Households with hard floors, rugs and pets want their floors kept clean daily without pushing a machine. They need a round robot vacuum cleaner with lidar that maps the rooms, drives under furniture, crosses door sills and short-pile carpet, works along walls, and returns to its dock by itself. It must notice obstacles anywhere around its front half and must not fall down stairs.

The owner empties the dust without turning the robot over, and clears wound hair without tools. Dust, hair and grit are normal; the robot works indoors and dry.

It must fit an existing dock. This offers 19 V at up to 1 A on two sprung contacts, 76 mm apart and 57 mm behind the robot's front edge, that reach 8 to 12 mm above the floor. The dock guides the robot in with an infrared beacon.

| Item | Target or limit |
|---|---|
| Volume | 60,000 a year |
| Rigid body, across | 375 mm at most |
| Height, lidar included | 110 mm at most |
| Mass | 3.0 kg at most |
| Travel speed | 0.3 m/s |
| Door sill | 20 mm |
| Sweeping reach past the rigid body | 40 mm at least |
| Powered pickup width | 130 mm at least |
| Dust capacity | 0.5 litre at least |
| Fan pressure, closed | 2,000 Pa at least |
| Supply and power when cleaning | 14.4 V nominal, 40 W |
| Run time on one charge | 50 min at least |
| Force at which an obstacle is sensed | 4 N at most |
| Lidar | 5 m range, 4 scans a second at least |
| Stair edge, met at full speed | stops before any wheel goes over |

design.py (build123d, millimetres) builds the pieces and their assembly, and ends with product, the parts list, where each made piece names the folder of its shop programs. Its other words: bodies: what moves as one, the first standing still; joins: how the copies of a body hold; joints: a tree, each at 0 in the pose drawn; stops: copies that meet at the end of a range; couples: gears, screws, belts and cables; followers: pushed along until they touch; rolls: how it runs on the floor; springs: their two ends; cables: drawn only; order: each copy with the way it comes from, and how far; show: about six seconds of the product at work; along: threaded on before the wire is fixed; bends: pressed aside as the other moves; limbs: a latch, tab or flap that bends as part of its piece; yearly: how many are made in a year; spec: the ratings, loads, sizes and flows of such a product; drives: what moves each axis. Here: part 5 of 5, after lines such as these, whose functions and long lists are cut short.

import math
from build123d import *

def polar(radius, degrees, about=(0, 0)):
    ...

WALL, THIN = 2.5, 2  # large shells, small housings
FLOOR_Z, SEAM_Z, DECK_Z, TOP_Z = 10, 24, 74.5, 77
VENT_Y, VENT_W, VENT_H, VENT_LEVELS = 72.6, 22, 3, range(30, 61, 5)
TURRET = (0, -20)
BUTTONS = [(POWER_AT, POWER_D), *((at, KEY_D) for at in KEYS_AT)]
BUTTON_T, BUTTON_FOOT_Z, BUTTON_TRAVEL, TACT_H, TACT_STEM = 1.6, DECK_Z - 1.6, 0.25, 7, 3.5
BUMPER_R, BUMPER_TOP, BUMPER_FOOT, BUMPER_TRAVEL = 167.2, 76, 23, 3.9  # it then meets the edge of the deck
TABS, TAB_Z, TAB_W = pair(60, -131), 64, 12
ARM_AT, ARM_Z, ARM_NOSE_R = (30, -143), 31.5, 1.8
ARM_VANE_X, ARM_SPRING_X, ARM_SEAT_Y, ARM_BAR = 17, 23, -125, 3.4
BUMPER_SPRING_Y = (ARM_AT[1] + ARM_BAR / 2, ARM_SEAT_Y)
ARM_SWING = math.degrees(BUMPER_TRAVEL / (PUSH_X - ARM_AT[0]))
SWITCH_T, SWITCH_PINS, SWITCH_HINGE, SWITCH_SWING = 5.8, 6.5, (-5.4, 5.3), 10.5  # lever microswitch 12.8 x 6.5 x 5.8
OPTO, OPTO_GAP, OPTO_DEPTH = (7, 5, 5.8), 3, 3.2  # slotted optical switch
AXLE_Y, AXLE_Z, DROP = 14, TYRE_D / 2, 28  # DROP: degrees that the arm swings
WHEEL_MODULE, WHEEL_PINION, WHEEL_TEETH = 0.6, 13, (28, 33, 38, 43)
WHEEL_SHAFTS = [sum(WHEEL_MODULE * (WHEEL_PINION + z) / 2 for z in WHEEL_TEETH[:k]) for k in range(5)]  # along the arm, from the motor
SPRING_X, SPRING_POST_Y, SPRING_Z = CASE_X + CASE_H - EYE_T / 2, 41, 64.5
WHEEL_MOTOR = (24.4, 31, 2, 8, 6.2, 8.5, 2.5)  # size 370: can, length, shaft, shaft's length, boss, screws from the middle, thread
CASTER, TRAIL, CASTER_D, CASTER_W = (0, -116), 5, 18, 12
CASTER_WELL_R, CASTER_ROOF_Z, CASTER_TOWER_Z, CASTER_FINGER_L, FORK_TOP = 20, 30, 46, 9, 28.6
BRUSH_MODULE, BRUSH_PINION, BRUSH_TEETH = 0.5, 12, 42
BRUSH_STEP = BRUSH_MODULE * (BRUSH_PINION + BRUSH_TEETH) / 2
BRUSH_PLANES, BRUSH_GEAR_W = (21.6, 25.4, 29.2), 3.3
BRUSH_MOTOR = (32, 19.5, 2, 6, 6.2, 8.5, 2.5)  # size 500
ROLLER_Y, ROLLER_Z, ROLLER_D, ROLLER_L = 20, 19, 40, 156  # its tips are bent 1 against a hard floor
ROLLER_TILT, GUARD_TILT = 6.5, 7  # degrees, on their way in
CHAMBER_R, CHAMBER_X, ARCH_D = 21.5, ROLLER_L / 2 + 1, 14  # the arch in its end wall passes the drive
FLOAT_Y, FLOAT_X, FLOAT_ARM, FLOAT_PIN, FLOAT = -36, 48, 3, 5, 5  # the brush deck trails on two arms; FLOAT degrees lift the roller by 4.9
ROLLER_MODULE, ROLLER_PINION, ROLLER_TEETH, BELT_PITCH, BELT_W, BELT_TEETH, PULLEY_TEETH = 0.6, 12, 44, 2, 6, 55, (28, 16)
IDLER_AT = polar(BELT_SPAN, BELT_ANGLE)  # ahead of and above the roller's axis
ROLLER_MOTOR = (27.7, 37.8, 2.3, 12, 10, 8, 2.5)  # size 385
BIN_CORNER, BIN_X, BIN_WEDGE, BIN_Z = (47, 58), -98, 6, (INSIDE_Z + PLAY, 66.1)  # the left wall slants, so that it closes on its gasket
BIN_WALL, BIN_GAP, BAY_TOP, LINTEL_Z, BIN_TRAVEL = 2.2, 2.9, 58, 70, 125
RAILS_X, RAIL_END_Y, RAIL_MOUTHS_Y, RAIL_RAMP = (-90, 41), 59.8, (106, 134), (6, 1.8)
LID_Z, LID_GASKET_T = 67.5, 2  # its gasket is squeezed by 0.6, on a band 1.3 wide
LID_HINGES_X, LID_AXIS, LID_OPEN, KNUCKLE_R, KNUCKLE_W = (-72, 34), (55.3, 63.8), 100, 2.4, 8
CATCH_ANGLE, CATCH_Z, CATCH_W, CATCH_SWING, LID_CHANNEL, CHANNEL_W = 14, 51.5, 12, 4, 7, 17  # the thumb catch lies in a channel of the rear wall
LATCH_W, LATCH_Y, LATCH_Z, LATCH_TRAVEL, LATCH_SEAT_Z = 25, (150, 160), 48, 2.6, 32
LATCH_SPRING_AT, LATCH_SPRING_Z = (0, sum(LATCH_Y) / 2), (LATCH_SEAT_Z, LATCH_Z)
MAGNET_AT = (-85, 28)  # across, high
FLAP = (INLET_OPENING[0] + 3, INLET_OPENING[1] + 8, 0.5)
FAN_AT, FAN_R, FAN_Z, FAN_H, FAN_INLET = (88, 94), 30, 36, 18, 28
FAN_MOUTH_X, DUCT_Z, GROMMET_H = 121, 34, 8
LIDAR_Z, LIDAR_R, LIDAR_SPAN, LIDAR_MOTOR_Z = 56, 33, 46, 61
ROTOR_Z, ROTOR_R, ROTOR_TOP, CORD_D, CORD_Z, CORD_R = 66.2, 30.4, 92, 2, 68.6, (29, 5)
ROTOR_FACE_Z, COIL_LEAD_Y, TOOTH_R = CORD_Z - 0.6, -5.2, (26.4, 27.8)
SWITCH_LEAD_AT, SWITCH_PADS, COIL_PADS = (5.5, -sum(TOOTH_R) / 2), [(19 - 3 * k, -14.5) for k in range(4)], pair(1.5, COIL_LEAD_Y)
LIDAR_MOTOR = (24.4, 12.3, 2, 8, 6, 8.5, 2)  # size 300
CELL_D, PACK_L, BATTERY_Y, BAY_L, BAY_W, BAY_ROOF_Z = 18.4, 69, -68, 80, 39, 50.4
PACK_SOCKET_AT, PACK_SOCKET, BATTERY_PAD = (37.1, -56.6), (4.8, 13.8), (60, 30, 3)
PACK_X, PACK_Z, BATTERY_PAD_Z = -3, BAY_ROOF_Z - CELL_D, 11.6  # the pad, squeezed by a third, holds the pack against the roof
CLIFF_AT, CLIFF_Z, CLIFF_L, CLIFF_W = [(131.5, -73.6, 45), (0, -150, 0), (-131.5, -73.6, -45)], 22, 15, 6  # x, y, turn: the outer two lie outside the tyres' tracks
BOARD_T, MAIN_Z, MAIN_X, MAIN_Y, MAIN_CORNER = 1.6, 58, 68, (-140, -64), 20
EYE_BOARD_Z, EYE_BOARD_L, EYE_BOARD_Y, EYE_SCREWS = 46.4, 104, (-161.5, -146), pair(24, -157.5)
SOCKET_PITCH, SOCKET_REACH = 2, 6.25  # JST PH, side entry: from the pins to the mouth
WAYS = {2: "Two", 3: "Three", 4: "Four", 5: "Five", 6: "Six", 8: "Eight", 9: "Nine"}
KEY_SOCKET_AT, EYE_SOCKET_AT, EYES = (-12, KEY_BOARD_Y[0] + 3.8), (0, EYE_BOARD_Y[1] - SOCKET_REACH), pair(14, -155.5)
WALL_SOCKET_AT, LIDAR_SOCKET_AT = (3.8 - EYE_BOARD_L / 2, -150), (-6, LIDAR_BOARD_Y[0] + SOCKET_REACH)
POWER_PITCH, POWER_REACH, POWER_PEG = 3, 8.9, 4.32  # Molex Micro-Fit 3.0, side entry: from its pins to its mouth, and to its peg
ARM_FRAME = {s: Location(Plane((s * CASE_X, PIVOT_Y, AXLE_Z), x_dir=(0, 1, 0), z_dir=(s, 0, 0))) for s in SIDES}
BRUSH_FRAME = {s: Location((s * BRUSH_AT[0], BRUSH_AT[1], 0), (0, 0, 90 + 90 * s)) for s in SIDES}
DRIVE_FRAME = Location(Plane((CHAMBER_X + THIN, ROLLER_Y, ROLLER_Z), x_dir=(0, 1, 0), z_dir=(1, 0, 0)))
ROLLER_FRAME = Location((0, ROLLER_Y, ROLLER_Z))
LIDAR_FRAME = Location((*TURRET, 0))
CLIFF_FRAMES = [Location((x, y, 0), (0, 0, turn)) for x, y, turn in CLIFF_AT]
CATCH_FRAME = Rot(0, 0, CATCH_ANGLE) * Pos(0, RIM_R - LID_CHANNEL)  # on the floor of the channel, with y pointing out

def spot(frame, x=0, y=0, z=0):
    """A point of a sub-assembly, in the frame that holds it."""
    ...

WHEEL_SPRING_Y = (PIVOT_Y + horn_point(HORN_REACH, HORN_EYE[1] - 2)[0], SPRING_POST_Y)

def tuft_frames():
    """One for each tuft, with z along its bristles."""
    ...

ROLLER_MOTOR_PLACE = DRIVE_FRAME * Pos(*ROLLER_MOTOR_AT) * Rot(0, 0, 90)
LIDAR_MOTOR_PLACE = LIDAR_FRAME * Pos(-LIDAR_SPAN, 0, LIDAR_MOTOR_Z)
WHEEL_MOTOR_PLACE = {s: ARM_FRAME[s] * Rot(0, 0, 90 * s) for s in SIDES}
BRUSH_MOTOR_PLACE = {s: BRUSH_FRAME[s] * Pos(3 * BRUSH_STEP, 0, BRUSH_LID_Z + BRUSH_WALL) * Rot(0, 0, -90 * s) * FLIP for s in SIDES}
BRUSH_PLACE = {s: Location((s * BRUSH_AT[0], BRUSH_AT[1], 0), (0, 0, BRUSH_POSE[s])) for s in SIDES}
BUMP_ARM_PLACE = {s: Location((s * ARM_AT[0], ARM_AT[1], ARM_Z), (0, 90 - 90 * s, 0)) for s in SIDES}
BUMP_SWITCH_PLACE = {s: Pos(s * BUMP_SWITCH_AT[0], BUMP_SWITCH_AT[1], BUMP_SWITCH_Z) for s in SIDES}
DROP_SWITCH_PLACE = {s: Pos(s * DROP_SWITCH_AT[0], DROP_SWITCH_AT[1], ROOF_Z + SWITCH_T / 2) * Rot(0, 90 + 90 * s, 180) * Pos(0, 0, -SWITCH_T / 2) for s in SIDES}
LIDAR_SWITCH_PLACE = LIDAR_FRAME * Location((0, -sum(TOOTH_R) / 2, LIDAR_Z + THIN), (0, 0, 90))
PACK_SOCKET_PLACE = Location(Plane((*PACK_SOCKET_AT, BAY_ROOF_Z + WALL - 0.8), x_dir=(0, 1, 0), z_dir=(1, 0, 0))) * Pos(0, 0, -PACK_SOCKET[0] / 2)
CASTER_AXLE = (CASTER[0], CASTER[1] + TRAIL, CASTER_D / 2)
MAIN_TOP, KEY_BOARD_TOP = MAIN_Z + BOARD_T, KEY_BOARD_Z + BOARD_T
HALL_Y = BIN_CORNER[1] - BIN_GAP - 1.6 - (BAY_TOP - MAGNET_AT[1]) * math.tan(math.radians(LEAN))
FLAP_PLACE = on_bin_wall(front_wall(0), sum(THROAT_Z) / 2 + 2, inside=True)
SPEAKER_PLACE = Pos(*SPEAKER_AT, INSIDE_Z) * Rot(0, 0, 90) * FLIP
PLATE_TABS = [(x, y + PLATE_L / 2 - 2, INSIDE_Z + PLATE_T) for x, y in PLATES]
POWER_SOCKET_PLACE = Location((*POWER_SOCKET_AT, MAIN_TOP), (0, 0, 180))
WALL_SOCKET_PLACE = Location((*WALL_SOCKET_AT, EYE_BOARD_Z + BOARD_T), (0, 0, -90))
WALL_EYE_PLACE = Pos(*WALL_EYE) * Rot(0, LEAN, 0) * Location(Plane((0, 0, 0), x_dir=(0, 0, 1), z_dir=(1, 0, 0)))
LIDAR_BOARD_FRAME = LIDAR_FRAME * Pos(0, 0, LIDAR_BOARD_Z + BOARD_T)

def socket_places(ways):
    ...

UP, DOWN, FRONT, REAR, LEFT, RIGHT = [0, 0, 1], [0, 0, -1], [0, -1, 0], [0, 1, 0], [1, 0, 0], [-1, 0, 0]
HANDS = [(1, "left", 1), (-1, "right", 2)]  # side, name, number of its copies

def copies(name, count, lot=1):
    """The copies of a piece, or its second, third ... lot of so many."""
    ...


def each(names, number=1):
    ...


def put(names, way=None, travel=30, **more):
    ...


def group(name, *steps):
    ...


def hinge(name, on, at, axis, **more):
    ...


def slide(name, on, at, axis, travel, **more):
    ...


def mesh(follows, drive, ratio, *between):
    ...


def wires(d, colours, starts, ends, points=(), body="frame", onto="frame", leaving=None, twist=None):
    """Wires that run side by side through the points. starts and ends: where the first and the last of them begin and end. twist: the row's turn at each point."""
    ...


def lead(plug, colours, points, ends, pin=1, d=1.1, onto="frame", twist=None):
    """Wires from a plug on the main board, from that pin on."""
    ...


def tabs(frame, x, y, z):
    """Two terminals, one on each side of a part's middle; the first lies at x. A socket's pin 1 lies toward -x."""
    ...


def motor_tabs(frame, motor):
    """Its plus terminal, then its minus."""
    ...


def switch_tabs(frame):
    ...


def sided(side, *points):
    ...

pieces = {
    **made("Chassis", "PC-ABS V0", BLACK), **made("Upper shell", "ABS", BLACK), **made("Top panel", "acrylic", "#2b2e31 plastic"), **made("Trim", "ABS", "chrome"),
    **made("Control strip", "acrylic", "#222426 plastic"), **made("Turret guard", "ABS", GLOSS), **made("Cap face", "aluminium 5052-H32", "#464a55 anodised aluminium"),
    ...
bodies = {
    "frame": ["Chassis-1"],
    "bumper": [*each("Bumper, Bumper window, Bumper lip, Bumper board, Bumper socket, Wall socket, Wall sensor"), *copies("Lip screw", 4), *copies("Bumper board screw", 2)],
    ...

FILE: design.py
joins = [
    *([name, "Upper shell-1", "glue"] for name in each("Top panel, Trim, Control strip")), ["Cap face-1", "Turret guard-1", "glue"], *(["Bumper window-1", name, "glue"] for name in each("Bumper, Bumper lip")),
    *([*bodies[name + " button"], "rests"] for name in ("power", "dock", "wifi")),
    *([name, "Button board-1", "solder"] for name in [*copies("Tactile switch", 3), "Button socket-1"]),
    *([name, "Bumper board-1", "solder"] for name in each("Bumper socket, Wall socket")), ["Wall sensor-1", "Bumper-1", "glue"], ["Lidar socket-1", "Lidar board-1", "solder"],
    *([name, "Main board-1", "solder"] for name in each("Power socket, Speaker socket, Bin socket, Eye socket")),
    *([name, "Main board-1", "solder"] for ways, word in WAYS.items() for name in copies(word + "-way socket", len(socket_places(ways)))),
    ["Caster stem-1", "Caster fork-1", "press"], ["Caster stem-1", "Chassis-1", "snap"], ["Caster pin-1", "Caster fork-1", "press"],  # stem and collar go in with silicone grease
    ["Roller pinion-1", "Roller motor shaft-1", "press"], ["Idler pin-1", "Drive case-1", "press"], ["Roller bearing outer-1", "Drive case-1", "glue"], ["Roller pulley-1", "Roller bearing inner-1", "press"],
    ["Drive plug-1", "Roller core-1", "glue"], ["Idle plug-1", "Roller core-1", "glue"], ["Roller pin-1", "Idle plug-1", "press"], ["Felt washer-1", "Idle plug-1", "glue"], ["Roller bush-1", "End cap-1", "press"],
    ["Roller guard-1", "Roller housing-1", "snap"], ["Scraper-1", "Roller guard-1", "glue"],
    *([name, "Bin-1", "press"] for name in copies("Lid pin", 2)), ["Latch cap-1", "Bin-1", "weld"], *([name, "Bin-1", "glue"] for name in each("Inlet gasket, Inlet flap, Outlet gasket, Bin magnet")),
    ["Lid gasket-1", "Bin lid-1", "glue"], *([name, "Pleated filter-1", "glue"] for name in each("Filter gasket, Prefilter")), ["Battery pad-1", "Battery door-1", "glue"],
    ["Fan duct-1", "Chassis-1", "glue"],  # a bead of sealant round its foot
    ["Fan seal-1", "Fan duct-1", "glue"], ["Exhaust duct-1", "Blower-1", "glue"], ["Exhaust foam-1", "Exhaust duct-1", "glue"], ["Bin sensor-1", "Chassis-1", "glue"], ["Speaker gasket-1", "Chassis-1", "glue"],
    ["Lidar bearing outer-1", "Lidar base-1", "glue"], ["Lidar rotor-1", "Lidar bearing inner-1", "glue"], ["Lidar pulley-1", "Lidar motor shaft-1", "glue"],
    ["Fixed coil-1", "Lidar base-1", "glue"], ["Turning coil-1", "Lidar rotor-1", "glue"], ["Lidar switch-1", "Lidar base-1", "glue"],
    *([name, "Chassis-1", "glue"] for name in [*copies("Cliff sensor", 3), *copies("Bump switch", 2), "Battery socket-1"]),
    *([name, "Chassis-1", "stake"] for name in copies("Charging plate", 2)),  # their tabs are folded over, not upset
]

joints = [
    slide("bumper", "frame", (0, TABS[0][1], TAB_Z + 1), REAR, BUMPER_TRAVEL),  # struck off centre, it also swings 2 degrees about the other tab
    hinge("caster", "frame", (*CASTER, CASTER_ROOF_Z + 6), UP), hinge("caster wheel", "caster", CASTER_AXLE, LEFT),
    hinge("brush deck", "frame", (0, FLOAT_Y, ROLLER_Z), LEFT, range=[0, FLOAT]),  # its weight holds it down; carpet and sills lift it
    hinge("roller", "brush deck", spot(ROLLER_FRAME), LEFT),
    hinge("roller idler", "brush deck", spot(DRIVE_FRAME, *IDLER_AT, 8), LEFT), hinge("roller motor", "brush deck", spot(ROLLER_MOTOR_PLACE), LEFT),  # the idler's bore is filled with synthetic gear grease; the belt stays dry
    hinge("lidar", "frame", (*TURRET, ROTOR_Z - 4), UP), hinge("lidar motor", "frame", spot(LIDAR_MOTOR_PLACE), UP),
    hinge("fan", "frame", (*FAN_AT, FAN_Z + FAN_H), UP),
    slide("bin", "frame", (sum(RAILS_X) / 2, 100, BIN_Z[0]), REAR, BIN_TRAVEL, comes_out=True, after={"latch": LATCH_TRAVEL}),
    slide("latch", "bin", (*LATCH_SPRING_AT, LATCH_Z + 10), DOWN, LATCH_TRAVEL),
    hinge("bin lid", "bin", (sum(LID_HINGES_X) / 2, *LID_AXIS), LEFT, range=[0, LID_OPEN], holds_by=["Bin lid-1", "Bin-1"], after={"latch": LATCH_TRAVEL, "bin": BIN_TRAVEL, "lid catch": CATCH_SWING}),
    *(slide(name + " button", "frame", (*at, KEY_BOARD_TOP + 3), DOWN, BUTTON_TRAVEL) for name, (at, _) in zip(("power", "dock", "wifi"), BUTTONS)),
]
couples = [
    {"follows": "roller idler", "drive": "roller", "between": ["Idler gear-1", "Roller pulley-1"], "belt": "Roller belt-1"},
    mesh("roller motor", "roller idler", -ROLLER_TEETH / ROLLER_PINION, "Roller pinion-1", "Idler gear-1"),
    {"follows": "lidar motor", "drive": "lidar", "between": ["Lidar pulley-1", "Lidar rotor-1"], "belt": "Lidar belt-1"},
]
# At the joint, after gearing that passes about three quarters of the motor's torque. Motors run on pulsed battery voltage.
drives = [
    {"joint": "roller", "by": each("Roller motor, Roller motor shaft"), "rated": 0.042, "peak": 0.11, "speed": 7500},  # 6.4:1
    {"joint": "lidar", "by": each("Lidar motor, Lidar motor shaft"), "rated": 0.003, "peak": 0.01, "speed": 1800},  # 5.8:1
    {"joint": "fan", "by": each("Blower, Blower wheel"), "rated": 0.008, "peak": 0.012, "speed": 120000},  # 20,000 rpm
]
stops = [
    {"joint": "bumper", "at": 0, "between": ["Bumper-1", "Upper shell-1"]}, {"joint": "bumper", "at": BUMPER_TRAVEL, "between": ["Bumper-1", "Upper shell-1"]},
    {"joint": "latch", "at": 0, "between": ["Bin latch-1", "Latch cap-1"]}, {"joint": "latch", "at": LATCH_TRAVEL, "between": ["Bin latch-1", "Bin-1"]},
    {"joint": "brush deck", "at": 0, "between": ["Roller housing-1", "Chassis-1"]}, {"joint": "brush deck", "at": FLOAT, "between": ["Roller housing-1", "Upper shell-1"]},
    {"joint": "bin lid", "at": LID_OPEN, "between": ["Bin lid-1", "Bin-1"]},
]
springs = [{"copy": "Latch spring-1", "from": ["bin", [*LATCH_SPRING_AT, LATCH_SEAT_Z]], "to": ["latch", [*LATCH_SPRING_AT, LATCH_Z]]}]
followers, cables, side_modules = [], [], []

for side, hand, n in HANDS:
    outward, inward = [side, 0, 0], [-side, 0, 0]
    arm, wheel, brush = f"{hand} arm", f"{hand} wheel", f"{hand} brush"
    case, cover = f"{hand.title()} gear case-1", f"{hand.title()} wheel cover-1"
    train = [f"{hand} wheel motor", *(f"{hand} gear {k}" for k in (1, 2, 3)), wheel]
    gears = each("Wheel pinion, First gear, Second gear, Third gear, Axle gear", n)
    brush_train = [brush, f"{brush} gear 1", f"{brush} gear 2", f"{brush} motor"]
    brush_gears = [f"Brush shaft gear-{n}", *copies("Brush gear", 2, n), f"Brush pinion-{n}"]
    bodies |= {
        arm: [case, *each("Gear lid, Wheel motor, Axle bearing outer, Axle bush", n), *copies("Gear lid screw", 4, n), *copies("Wheel motor screw", 2, n), *copies("Wheel gear pin", 3, n)],
        train[0]: each("Wheel motor shaft, Wheel pinion", n), **{train[k]: [gears[k]] for k in (1, 2, 3)}, wheel: each("Axle, Axle gear, Axle bearing inner, Wheel hub, Tyre", n),
        brush: [*each("Brush shaft gear, Brush hub, Brush ring", n), *copies("Bristle tuft", 3, n)], **{brush_train[k]: [brush_gears[k]] for k in (1, 2)}, brush_train[3]: each("Brush motor shaft, Brush pinion", n),
        f"{hand} bump arm": [f"Bumper arm-{n}"], f"{hand} drop switch": [f"Drop lever-{n}"],
    }
    joins += [
        *([name, case, "press"] for name in [f"Axle bearing outer-{n}", *copies("Wheel gear pin", 3, n)]), [*each("Axle bush, Gear lid", n), "press"], [*each("Wheel pinion, Wheel motor shaft", n), "press"],
        *([name, f"Axle-{n}", "press"] for name in each("Axle gear, Axle bearing inner, Wheel hub", n)), [*each("Tyre, Wheel hub", n), "overmould"], [f"Drop switch-{n}", cover, "glue"],
        [*each("Brush pinion, Brush motor shaft", n), "press"], *([name, f"Brush case-{n}", "press"] for name in copies("Brush gear pin", 2, n)), *([name, f"Brush hub-{n}", "glue"] for name in copies("Bristle tuft", 3, n)),
        *([f"Brush ring-{n}", name, "snap"] for name in each("Brush shaft gear, Brush hub", n)),
    ]
    joints += [
        hinge(arm, "frame", spot(ARM_FRAME[side]), RIGHT, range=[0, DROP], lifted=True),
        *(hinge(name, arm, spot(ARM_FRAME[side], x, 0, 5), LEFT) for name, x in zip(train, WHEEL_SHAFTS)),
        *(hinge(name, "frame", spot(BRUSH_FRAME[side], k * BRUSH_STEP, 0, BRUSH_PLANES[1]), [0, 0, -side]) for k, name in enumerate(brush_train)),
        hinge(f"{hand} bump arm", "frame", spot(BUMP_ARM_PLACE[side]), [0, 0, side], range=[0, ARM_SWING + 0.3]),
        hinge(f"{hand} drop switch", "frame", spot(DROP_SWITCH_PLACE[side], *SWITCH_HINGE, SWITCH_T / 2), [0, 0, side], range=[0, SWITCH_SWING]),
    ]
    couples += [mesh(train[k], train[k + 1], -WHEEL_TEETH[k] / WHEEL_PINION, gears[k], gears[k + 1]) for k in (3, 2, 1, 0)]
    couples += [mesh(brush_train[k + 1], brush_train[k], -BRUSH_TEETH / BRUSH_PINION, brush_gears[k + 1], brush_gears[k]) for k in range(3)]
    drives += [
        {"joint": wheel, "by": each("Wheel motor, Wheel motor shaft", n), "rated": 0.11, "peak": 0.5, "speed": 505},  # 52.9:1, 0.3 m/s
        {"joint": brush, "by": each("Brush motor, Brush motor shaft", n), "rated": 0.035, "peak": 0.17, "speed": 780},  # 42.9:1
    ]
    stops += [{"joint": arm, "at": 0, "between": [f"Gear lid-{n}", cover]}, {"joint": arm, "at": DROP, "between": [case, cover]}]
    followers += [
        {"joint": f"{hand} bump arm", "between": [f"Bumper arm-{n}", "Bumper-1"], "toward": -1},
        {"joint": f"{hand} drop switch", "between": [f"Drop lever-{n}", case], "toward": -1},
    ]
    springs += [
        {"copy": f"Wheel spring-{n}", "from": [arm, [side * SPRING_X, WHEEL_SPRING_Y[0], SPRING_Z]], "to": ["frame", [side * SPRING_X, WHEEL_SPRING_Y[1], SPRING_Z]]},
        {"copy": f"Bumper spring-{n}", "from": [f"{hand} bump arm", [side * (ARM_AT[0] + ARM_SPRING_X), BUMPER_SPRING_Y[0], ARM_Z]], "to": ["frame", [side * (ARM_AT[0] + ARM_SPRING_X), BUMPER_SPRING_Y[1], ARM_Z]]},
    ]
    cables += [
        *lead(wheel, "red black orange brown yellow green", sided(side, (80, -81, 60), (79, -63, 53), (76, -50, 45)), [spot(WHEEL_MOTOR_PLACE[side], 9.3, y, -WHEEL_MOTOR[1] - 6) for y in (3, -3)], onto=arm),
        *lead(wheel, "white black", sided(side, (88, -74, 63), (102, -48, 59), (108, -28, 57), (118, -25, 55.5)), switch_tabs(DROP_SWITCH_PLACE[side])[::-side], pin=7),
        *lead(brush, "red black", sided(side, (80, -98, 62), (78, -90, 60.5)), motor_tabs(BRUSH_MOTOR_PLACE[side], BRUSH_MOTOR)[::side]),  # the right motor has red on minus, so that both brushes sweep inward
        *lead(f"{hand} cliff", "red blue yellow black", sided(side, (86, -110, 57), (108, -101, 49), (127, -80, 41)), tabs(CLIFF_FRAMES[1 - side], -3, 0, CLIFF_Z + 5)),
        *lead(f"{hand} bump", "red blue yellow black", sided(side, (42, -147.5, 57), (42, -141, 51), (43, -132, 42), (45, -133, 29)), tabs(BUMP_SWITCH_PLACE[side], -1.5, OPTO[1] / 2, 1.9), d=0.8),
    ]
    side_modules += [
        group(wheel, put(f"Wheel hub-{n}"), put(f"Tyre-{n}", in_place="poured")),  # injected over the hub
        group(arm + " lid", put(f"Gear lid-{n}"), put(f"Axle bush-{n}", inward, 10)),
        group(arm, put(case), put(each("Axle bearing inner, Axle bearing outer", n), outward), put(copies("Wheel gear pin", 3, n), outward),
              put(each("Wheel motor, Wheel motor shaft", n), inward, 50), put(copies("Wheel motor screw", 2, n), outward), put(gears[0], outward),
              put([gears[1], gears[3]], outward), put(f"Axle-{n}", outward, 45), put(gears[2], outward), put(gears[4], outward), put(f"@{arm} lid", outward),
              put(copies("Gear lid screw", 4, n), outward), put("@" + wheel, inward, 40)),
        put("@" + arm, UP, 80), put(cover, UP, 60), put(copies("Wheel cover screw", 3, n), UP, 50), put(each("Drop switch, Drop lever, Drop terminals", n), UP), put(f"Wheel spring-{n}", UP),
        group(brush + " lid", put(f"Brush lid-{n}"), put(each("Brush motor, Brush motor shaft", n), UP), put(copies("Brush motor screw", 2, n), DOWN), put(brush_gears[3], DOWN)),
        put(f"Brush case-{n}", UP, 70), put(copies("Brush gear pin", 2, n), UP, 60), *(put(name, UP, 70) for name in brush_gears[:3]), put(f"@{brush} lid", UP, 60), put(copies("Brush drive screw", 3, n), UP, 50),
    ]

# Rails. Battery, 14.4 V (12 to 16.8), 6.5 A at the peak, 7 A fuse, plugs of 7 and 8.5 A, 0.75 mm2 wires. Behind the main switch, a transistor that the power
# button turns on and the controller holds (off, the pack gives under 0.1 mA): both H-bridges, the switches of roller and brushes, the blower, both converters.
# Dock, 19 V, 1 A, 1.5 A fuse: a stand-alone charger (16.8 V, 0.7 A, with precharge, thermistor and timer), and through a diode both converters, so that a flat robot wakes.
# 5 V, 2 A converter: lidar, amplifier. 3.3 V, 2 A converter: controller, the Linux module that maps and runs Wi-Fi, sensors.
# Wheel motors (1.1 A at stall): a DRV8870 each, which limits them to 0.85 A; their encoders and drop switches reach the controller through the same plug.
# Roller motor (0.9 A, cut off at 2 A), brush motors (0.1 A, cut off at 0.25 A) and lidar motor (0.3 A): a low-side transistor each, the first three with a shunt that shows a jam.
# Blower (1.6 A): its own driver, with speed and tacho lines. Lidar coil (0.2 A), data receiver and tick switch: the lidar's board, which the controller switches on.
# Cliff, bump and bin sensors and the buttons: inputs of the controller; dock receivers, proximity lamps and wall sensor likewise, by way of the bumper's board.
# There is no stop button: lifting the robot or the power button stops the drives.
cables += [
    *wires(1.8, "red white black", tabs(POWER_SOCKET_PLACE, POWER_PITCH, -POWER_REACH - 1.8, 2.8), tabs(PACK_SOCKET_PLACE, -5, 1.3, PACK_SOCKET[0] / 2), [(44.5, -55, 63), (38.5, -55, 61)], leaving=Vector(REAR)),
    # The pack's own lead is 95 long and lies folded beside it: the pack comes right out of its bay, where fingers then reach the plug.
    *wires(1.8, "red white black", tabs(PACK_SOCKET_PLACE, -5, -SOCKET_REACH - 1.8, PACK_SOCKET[0] / 2), [(PACK_X + PACK_L / 2, y, PACK_Z - 8) for y in (-79, -75)],
           [(36, -55, 34), (36, -54, 21), (36, -59.7, 15.3), (36, -65.5, 21), (36, -65.5, 39), (36, -71.2, 44.7), (36, -77, 39), (36, -77, 30)], leaving=Vector(DOWN)),
    *lead("roller", "red black", [(37, -52, 64), (46.5, -45, 62.5), (49, -38, 62), (47, -28, 63), (41, -18, 64.5), (36, -7, 62), (35, -5, 53)], motor_tabs(ROLLER_MOTOR_PLACE, ROLLER_MOTOR), d=1.3, onto="brush deck"),
    *lead("fan", "red black blue yellow", [(27, -56, 66), (44, -50, 67), (49, -38, 67), (54, 0, 68), (60, 40, 65), (69, 70, 61)], [(*polar(14, a, FAN_AT), FAN_Z + FAN_H + 6) for a in (235, 215)]),
    *lead("speaker", "red black", [(-45, -53, 59), (-49, -41, 46), (-40, -29, 30), (-22, -26, 22)], tabs(SPEAKER_PLACE, -1.35, -8.9, -3.9), d=1),
    *lead("bin", "red black white", [(-57, -50, 62), (-66, -33, 64), (-73.5, -25, 64), (-74, -15, 63.5), (-85, 20, 55), (-86, 42, 47), (-85, 45, 34)], tabs(Pos(MAGNET_AT[0], 0), 2, HALL_Y - 4, MAGNET_AT[1]), d=1),
    *lead("lidar", "red black", [(-8, -56.5, 57), (-10, -50, 54.4), (-17, -44, 54.2), (-28, -38, 48), (-40, -28, 42.5)], motor_tabs(LIDAR_MOTOR_PLACE, LIDAR_MOTOR)),
    *lead("lidar", "red black yellow orange blue white", [(-15, -56.5, 57), (-13, -50, 54.4), (-8, -44.5, 54.2)], tabs(LIDAR_BOARD_FRAME * Pos(*LIDAR_SOCKET_AT), 5, -SOCKET_REACH - 1.8, 2.4), pin=3),  # the sockets face each other: +5 V arrives on pin 6
    *wires(0.8, "red black", tabs(LIDAR_FRAME, 1.2, COIL_LEAD_Y, LIDAR_Z + THIN), [spot(LIDAR_BOARD_FRAME, *p) for p in COIL_PADS]),
    *wires(0.8, "red black white black", [spot(LIDAR_SWITCH_PLACE, x, -OPTO[1] / 2, 2) for x in (-1.5, 1.5)], [spot(LIDAR_BOARD_FRAME, *p) for p in SWITCH_PADS[::3]],
           [spot(LIDAR_FRAME, *SWITCH_LEAD_AT, LIDAR_Z + 1), spot(LIDAR_FRAME, 9, -24, LIDAR_Z - 2), spot(LIDAR_FRAME, 14, -17.5, LIDAR_Z - 2.5)], leaving=Vector(LEFT)),
    *wires(0.8, "red blue yellow black", tabs(WALL_SOCKET_PLACE, -1.5, -4.8, 1.4), tabs(WALL_EYE_PLACE, -3, 0, 5),
           [(-60, -145.5, 49.5), *((*polar(157, -90 - a), 49.5) for a in (27, 40, 55)), (*polar(162, -157), 49.5), (-150.5, -36, 44)],
           body="bumper", onto="bumper", leaving=Vector(RIGHT), twist=(0, 0, 0, 45, 90, 90)),  # it stands on edge to pass the wheel cover
    *wires(0.8, "red black", tabs(LIDAR_FRAME, 2, -7.2, LIDAR_Z + THIN + 7), tabs(LIDAR_FRAME, 2, -6.6, ROTOR_FACE_Z + 2), body="lidar", onto="lidar"),
    *lead("front cliff", "red blue yellow black", [(3, -148.5, 59), (6, -143, 55), (12, -137, 49), (11, -140, 38), (2, -149, 31)], tabs(CLIFF_FRAMES[1], -3, 0, CLIFF_Z + 5)),
    # The leads to the bumper and the buttons have a loop under the main board, so that the top lifts far enough to unplug them.
    *lead("eyes", "red black orange yellow green blue white brown", [(17, -148.5, 59), (15, -142, 55), (5, -132, 55), (5, -112, 55), (-1, -104, 54), (-5, -114, 52.5), (-1, -136, 50.4)],
          tabs(Location(), 7, EYE_BOARD_Y[1] + 1.8, EYE_BOARD_Z + BOARD_T + 2.4), d=0.8, onto="bumper", twist=(0, 0, -20, -40, -60, -80, -100)),  # the twist in its loop brings pin 1 to pin 1
    *lead("keys", "red black white white white blue", [(-13, -148, 59), (-18, -142, 54.5), (-21, -120, 53), (-27, -106, 53), (-32, -120, 53), (-30, -142, 54.5), (-28, -148, 61), (-21, -146.5, 68), (-13, -141, 69.6)],
          tabs(Pos(*KEY_SOCKET_AT), -2.5, -4.8, KEY_BOARD_TOP + 1.4), d=0.8),
    *lead("charge", "red", [(30, -148, 57), (31, -140, 52), (28, -116, 49), (0, -100, 47), (-34, -103, 36)], [PLATE_TABS[1]] * 2, d=1.3),
    *lead("charge", "black", [(32, -148, 57), (33, -140, 51), (37, -112, 36)], [PLATE_TABS[0]] * 2, pin=2, d=1.3),
]

order = [
    put("Chassis-1"), put(copies("Charging plate", 2), DOWN), put(copies("Cliff sensor", 3), UP, 50), put(each("Speaker, Speaker cone, Speaker gasket, Speaker terminals"), UP, 50), put("Bin sensor-1", path=[[0, -3, 0], [0, 0, 45]]),
    group("caster", put("Caster fork-1"), put("Caster stem-1", UP, 10), put("Caster wheel-1", DOWN), put("Caster pin-1", LEFT, 35)), put("@caster", DOWN, 50),
    put(copies("Bump switch", 2), UP, 40), put("Battery socket-1", UP, 20),
    *(step for _, hand, n in HANDS for step in (group(f"{hand} bump arm", put(f"Bumper arm-{n}"), put(f"Bumper spring-{n}", REAR)), put(f"@{hand} bump arm", UP, 40))), put(copies("Arm screw", 2), UP, 40),
    group("roller drive", put("Drive case-1"), put(each("Roller bearing inner, Roller bearing outer"), LEFT), put("Idler pin-1", LEFT), put(each("Roller motor, Roller motor shaft"), RIGHT),
          put(copies("Roller motor screw", 2), LEFT), put("Roller pinion-1", LEFT), put("Idler gear-1", LEFT), put("Roller pulley-1", LEFT), put("Roller belt-1", LEFT),
          put("Drive cover-1", LEFT), put(copies("Drive cover screw", 3), LEFT)),
    group("roller unit", put("Roller housing-1"), put("@roller drive", LEFT, 60), put(copies("Drive case screw", 2), LEFT)),
    put("@roller unit", UP, 70), put(copies("Housing screw", 2), UP, 60),
    *side_modules,
    put("Fan duct-1", UP, 60), put("Fan seal-1", UP, 40),
    group("blower", put([*each("Blower, Blower wheel"), *copies("Blower grommet", 3)]), put("Exhaust duct-1", LEFT, 10), put("Exhaust foam-1", LEFT)), put("@blower", UP, 50), put(copies("Blower screw", 3), UP, 40),
    group("lidar rotor", put("Lidar rotor-1"), put("Turning coil-1", DOWN), put("Ranging head-1", UP), put("Lidar drum-1", UP), put(copies("Rotor screw", 5), DOWN)),
    group("lidar board", put("Lidar board-1"), put("Lidar socket-1", UP, 10)),
    group("lidar", put("Lidar base-1"), put("@lidar board", DOWN, 15), put(copies("Lidar board screw", 2), DOWN, 20),
          put(each("Lidar bearing inner, Lidar bearing outer"), UP), put("Fixed coil-1", UP), put("Lidar switch-1", UP), put(each("Lidar motor, Lidar motor shaft"), DOWN),
          put(copies("Lidar motor screw", 2), UP), put("Lidar pulley-1", UP), put("@lidar rotor", UP), put("Lidar belt-1", in_place="threaded")),  # stretched on over the drum
    put("@lidar", UP, 40), put(copies("Lidar screw", 4), UP, 50),
    group("main board", put("Main board-1"), put(each("Power socket, Speaker socket, Bin socket, Eye socket"), UP, 10), *(put(copies(word + "-way socket", len(socket_places(ways))), UP, 10) for ways, word in WAYS.items())),
    put("@main board", UP, 40), put(copies("Main board screw", 4), UP, 40),
    group("filter", put("Pleated filter-1"), put("Filter gasket-1", LEFT, 10), put("Prefilter-1", RIGHT, 10)), group("bin lid", put("Bin lid-1"), put("Lid gasket-1", DOWN, 15)),
    group("bin", put("Bin-1"), put("Bin magnet-1", path=[[0, 4, 0], [0, 0, 50]]), put("Inlet flap-1", path=[[0, 4, 0], [0, 0, 40]]), put("Inlet gasket-1", FRONT, 10), put("Outlet gasket-1", LEFT, 20),
          put("@filter", UP, 60), put("Latch spring-1", UP, 45), put("Bin latch-1", UP), put("Latch cap-1", UP, 10), put("@bin lid", UP, 35), put("Lid pin-1", RIGHT, 20), put("Lid pin-2", LEFT, 20)),
    group("buttons", put("Button board-1"), put("Button socket-1", UP, 10), *(put(each("Tactile switch, Tactile stem", k), UP, 10) for k in (1, 2, 3)), put(["Power button-1", *copies("Side button", 2)], UP, 10)),
    group("bumper board", put("Bumper board-1"), put(each("Bumper socket, Wall socket"), UP, 10)),
    group("bumper", put("Bumper-1"), put("Wall sensor-1", LEFT, 15), put("Bumper window-1", DOWN, 45), put("@bumper board", DOWN, 40), put(copies("Bumper board screw", 2), DOWN, 40),
          put("Bumper lip-1", DOWN), put(copies("Lip screw", 4), DOWN)),
    group("top", put("Upper shell-1"), put("Turret guard-1", UP, 20), put(copies("Turret screw", 2), DOWN, 50), put("Control strip-1", UP, 30), put("Trim-1", UP, 30), put("Top panel-1", UP, 30),
          put("Cap face-1", UP, 10), put("@buttons", DOWN, 60), put(copies("Button board screw", 4), DOWN, 50), put("@bumper", DOWN, 60), put(copies("Tab screw", 2), DOWN, 50)),
    put("@bin", REAR, BIN_TRAVEL),  # it is held home against its gaskets until the top has come down behind its latch
    put("@top", UP, 90), put(copies("Shell screw", 7), DOWN, 40),
    group("end cap", put("End cap-1"), put("Roller bush-1", LEFT, 10)),
    group("roller", put("Roller core-1"), put(copies("Roller blade", 2) + copies("Bristle strip", 2), LEFT, 160), put("Drive plug-1", LEFT, 15), put("Idle plug-1", RIGHT, 15), put("Roller pin-1", RIGHT, 20),
          put("Felt washer-1", RIGHT, 15), put("@end cap", RIGHT, 15)),
    put("@roller", turn={"at": list(spot(DRIVE_FRAME, 0, 0, 2.2)), "axis": FRONT, "angle": ROLLER_TILT}, path=[[-9.5, 0, -9.5 * math.tan(math.radians(ROLLER_TILT))], [0, 0, -50]]),
    group("roller guard", put("Roller guard-1"), put("Scraper-1", [0, 0.7, -0.7], 10)),
    put("@roller guard", turn={"at": [0, ROLLER_Y + CHAMBER_R + 1.9, FLOOR_Z], "axis": LEFT, "angle": GUARD_TILT}, path=[[0, 0, -0.1], [0, -1.6, -1.6 * math.tan(math.radians(GUARD_TILT))], [0, 0, -30]]),
    group("door", put("Battery door-1"), put("Battery pad-1", UP, 10)), put("Battery-1", DOWN, 50), put("@door", DOWN), put(copies("Door screw", 2), DOWN),
    *(step for side, hand, n in HANDS for step in (
        group(f"{hand} brush", put(f"Brush hub-{n}"), *(put(name, list(Plane(BRUSH_PLACE[side] * frame).z_dir), 15) for name, frame in zip(copies("Bristle tuft", 3, n), tuft_frames()))),
        put(f"Brush ring-{n}", in_place="threaded"), put(f"@{hand} brush", DOWN, 15))),  # the ring is stretched on over the shaft's nose
]


def cleaning(distance, seconds):
    return {"move": {"roll": distance, "left brush": 780 * seconds, "right brush": 780 * seconds, "roller": 1800 * seconds, "lidar": 1080 * seconds, "fan": 2400 * seconds}, "steady": True}


product = {
    "name": "Robot vacuum cleaner with lidar",
    "yearly": 60000,
    "pieces": pieces, "bodies": bodies, "joins": joins, "joints": joints, "stops": stops, "couples": couples, "followers": followers, "springs": springs, "drives": drives,
    "rolls": {"along": FRONT, "wheels": [["left wheel", "Tyre-1"], ["right wheel", "Tyre-2"], ["caster wheel", "Caster wheel-1"]]},
    "limbs": [
        {"name": "flap", "of": "Inlet flap-1", "box": [[-FLAP[0], -FLAP[1] / 2 + 5.5, -1], [FLAP[0], FLAP[1], 2]], "at": list(spot(FLAP_PLACE, 0, -FLAP[1] / 2 + 5.5, FLAP[2] / 2)), "axis": LEFT, "range": [0, 50]},
        {"name": "lid catch", "of": "Bin lid-1", "box": [list(spot(CATCH_FRAME, -CATCH_W + 2, -2, CATCH_Z - 12)), list(spot(CATCH_FRAME, CATCH_W - 2, 9, LID_Z - 0.6))],
         "at": list(spot(CATCH_FRAME, 0, 2.1, LID_Z - 0.6)), "axis": [*polar(1, CATCH_ANGLE), 0], "range": [0, CATCH_SWING]},
    ],
    "bends": [[f"Drop lever-{n}", f"{hand.title()} gear case-1"] for _, hand, n in HANDS],
    "cables": cables,
    "order": order,
    "show": [
        {"move": {"power button": BUTTON_TRAVEL}, "seconds": 0.3}, {"move": {"power button": 0, "flap": 45}, "seconds": 0.2},
        cleaning(450, 2.5) | {"seconds": 2.5},
        {"move": {"bumper": BUMPER_TRAVEL}, "seconds": 0.2}, {"move": {"bumper": 0}, "seconds": 0.2},
        cleaning(200, 4) | {"seconds": 1.5},
        {"move": {"flap": 0, "latch": LATCH_TRAVEL}, "seconds": 0.2}, {"move": {"bin": BIN_TRAVEL}, "seconds": 0.8},
        {"move": {"lid catch": CATCH_SWING}, "seconds": 0.1}, {"move": {"bin lid": 80}, "seconds": 0.6},
    ],
    "spec": {"size": [337, 332, 97], "grams": 2700, "volts": 14.4, "watts": 40,
             "flows": [{"of": "air", "in": [0, ROLLER_Y + CHAMBER_R - 0.6, ROLLER_Z], "out": [FAN_MOUTH_X + 24, VENT_Y, VENT_LEVELS[3]], "open": {"flap": 50}}]},
}
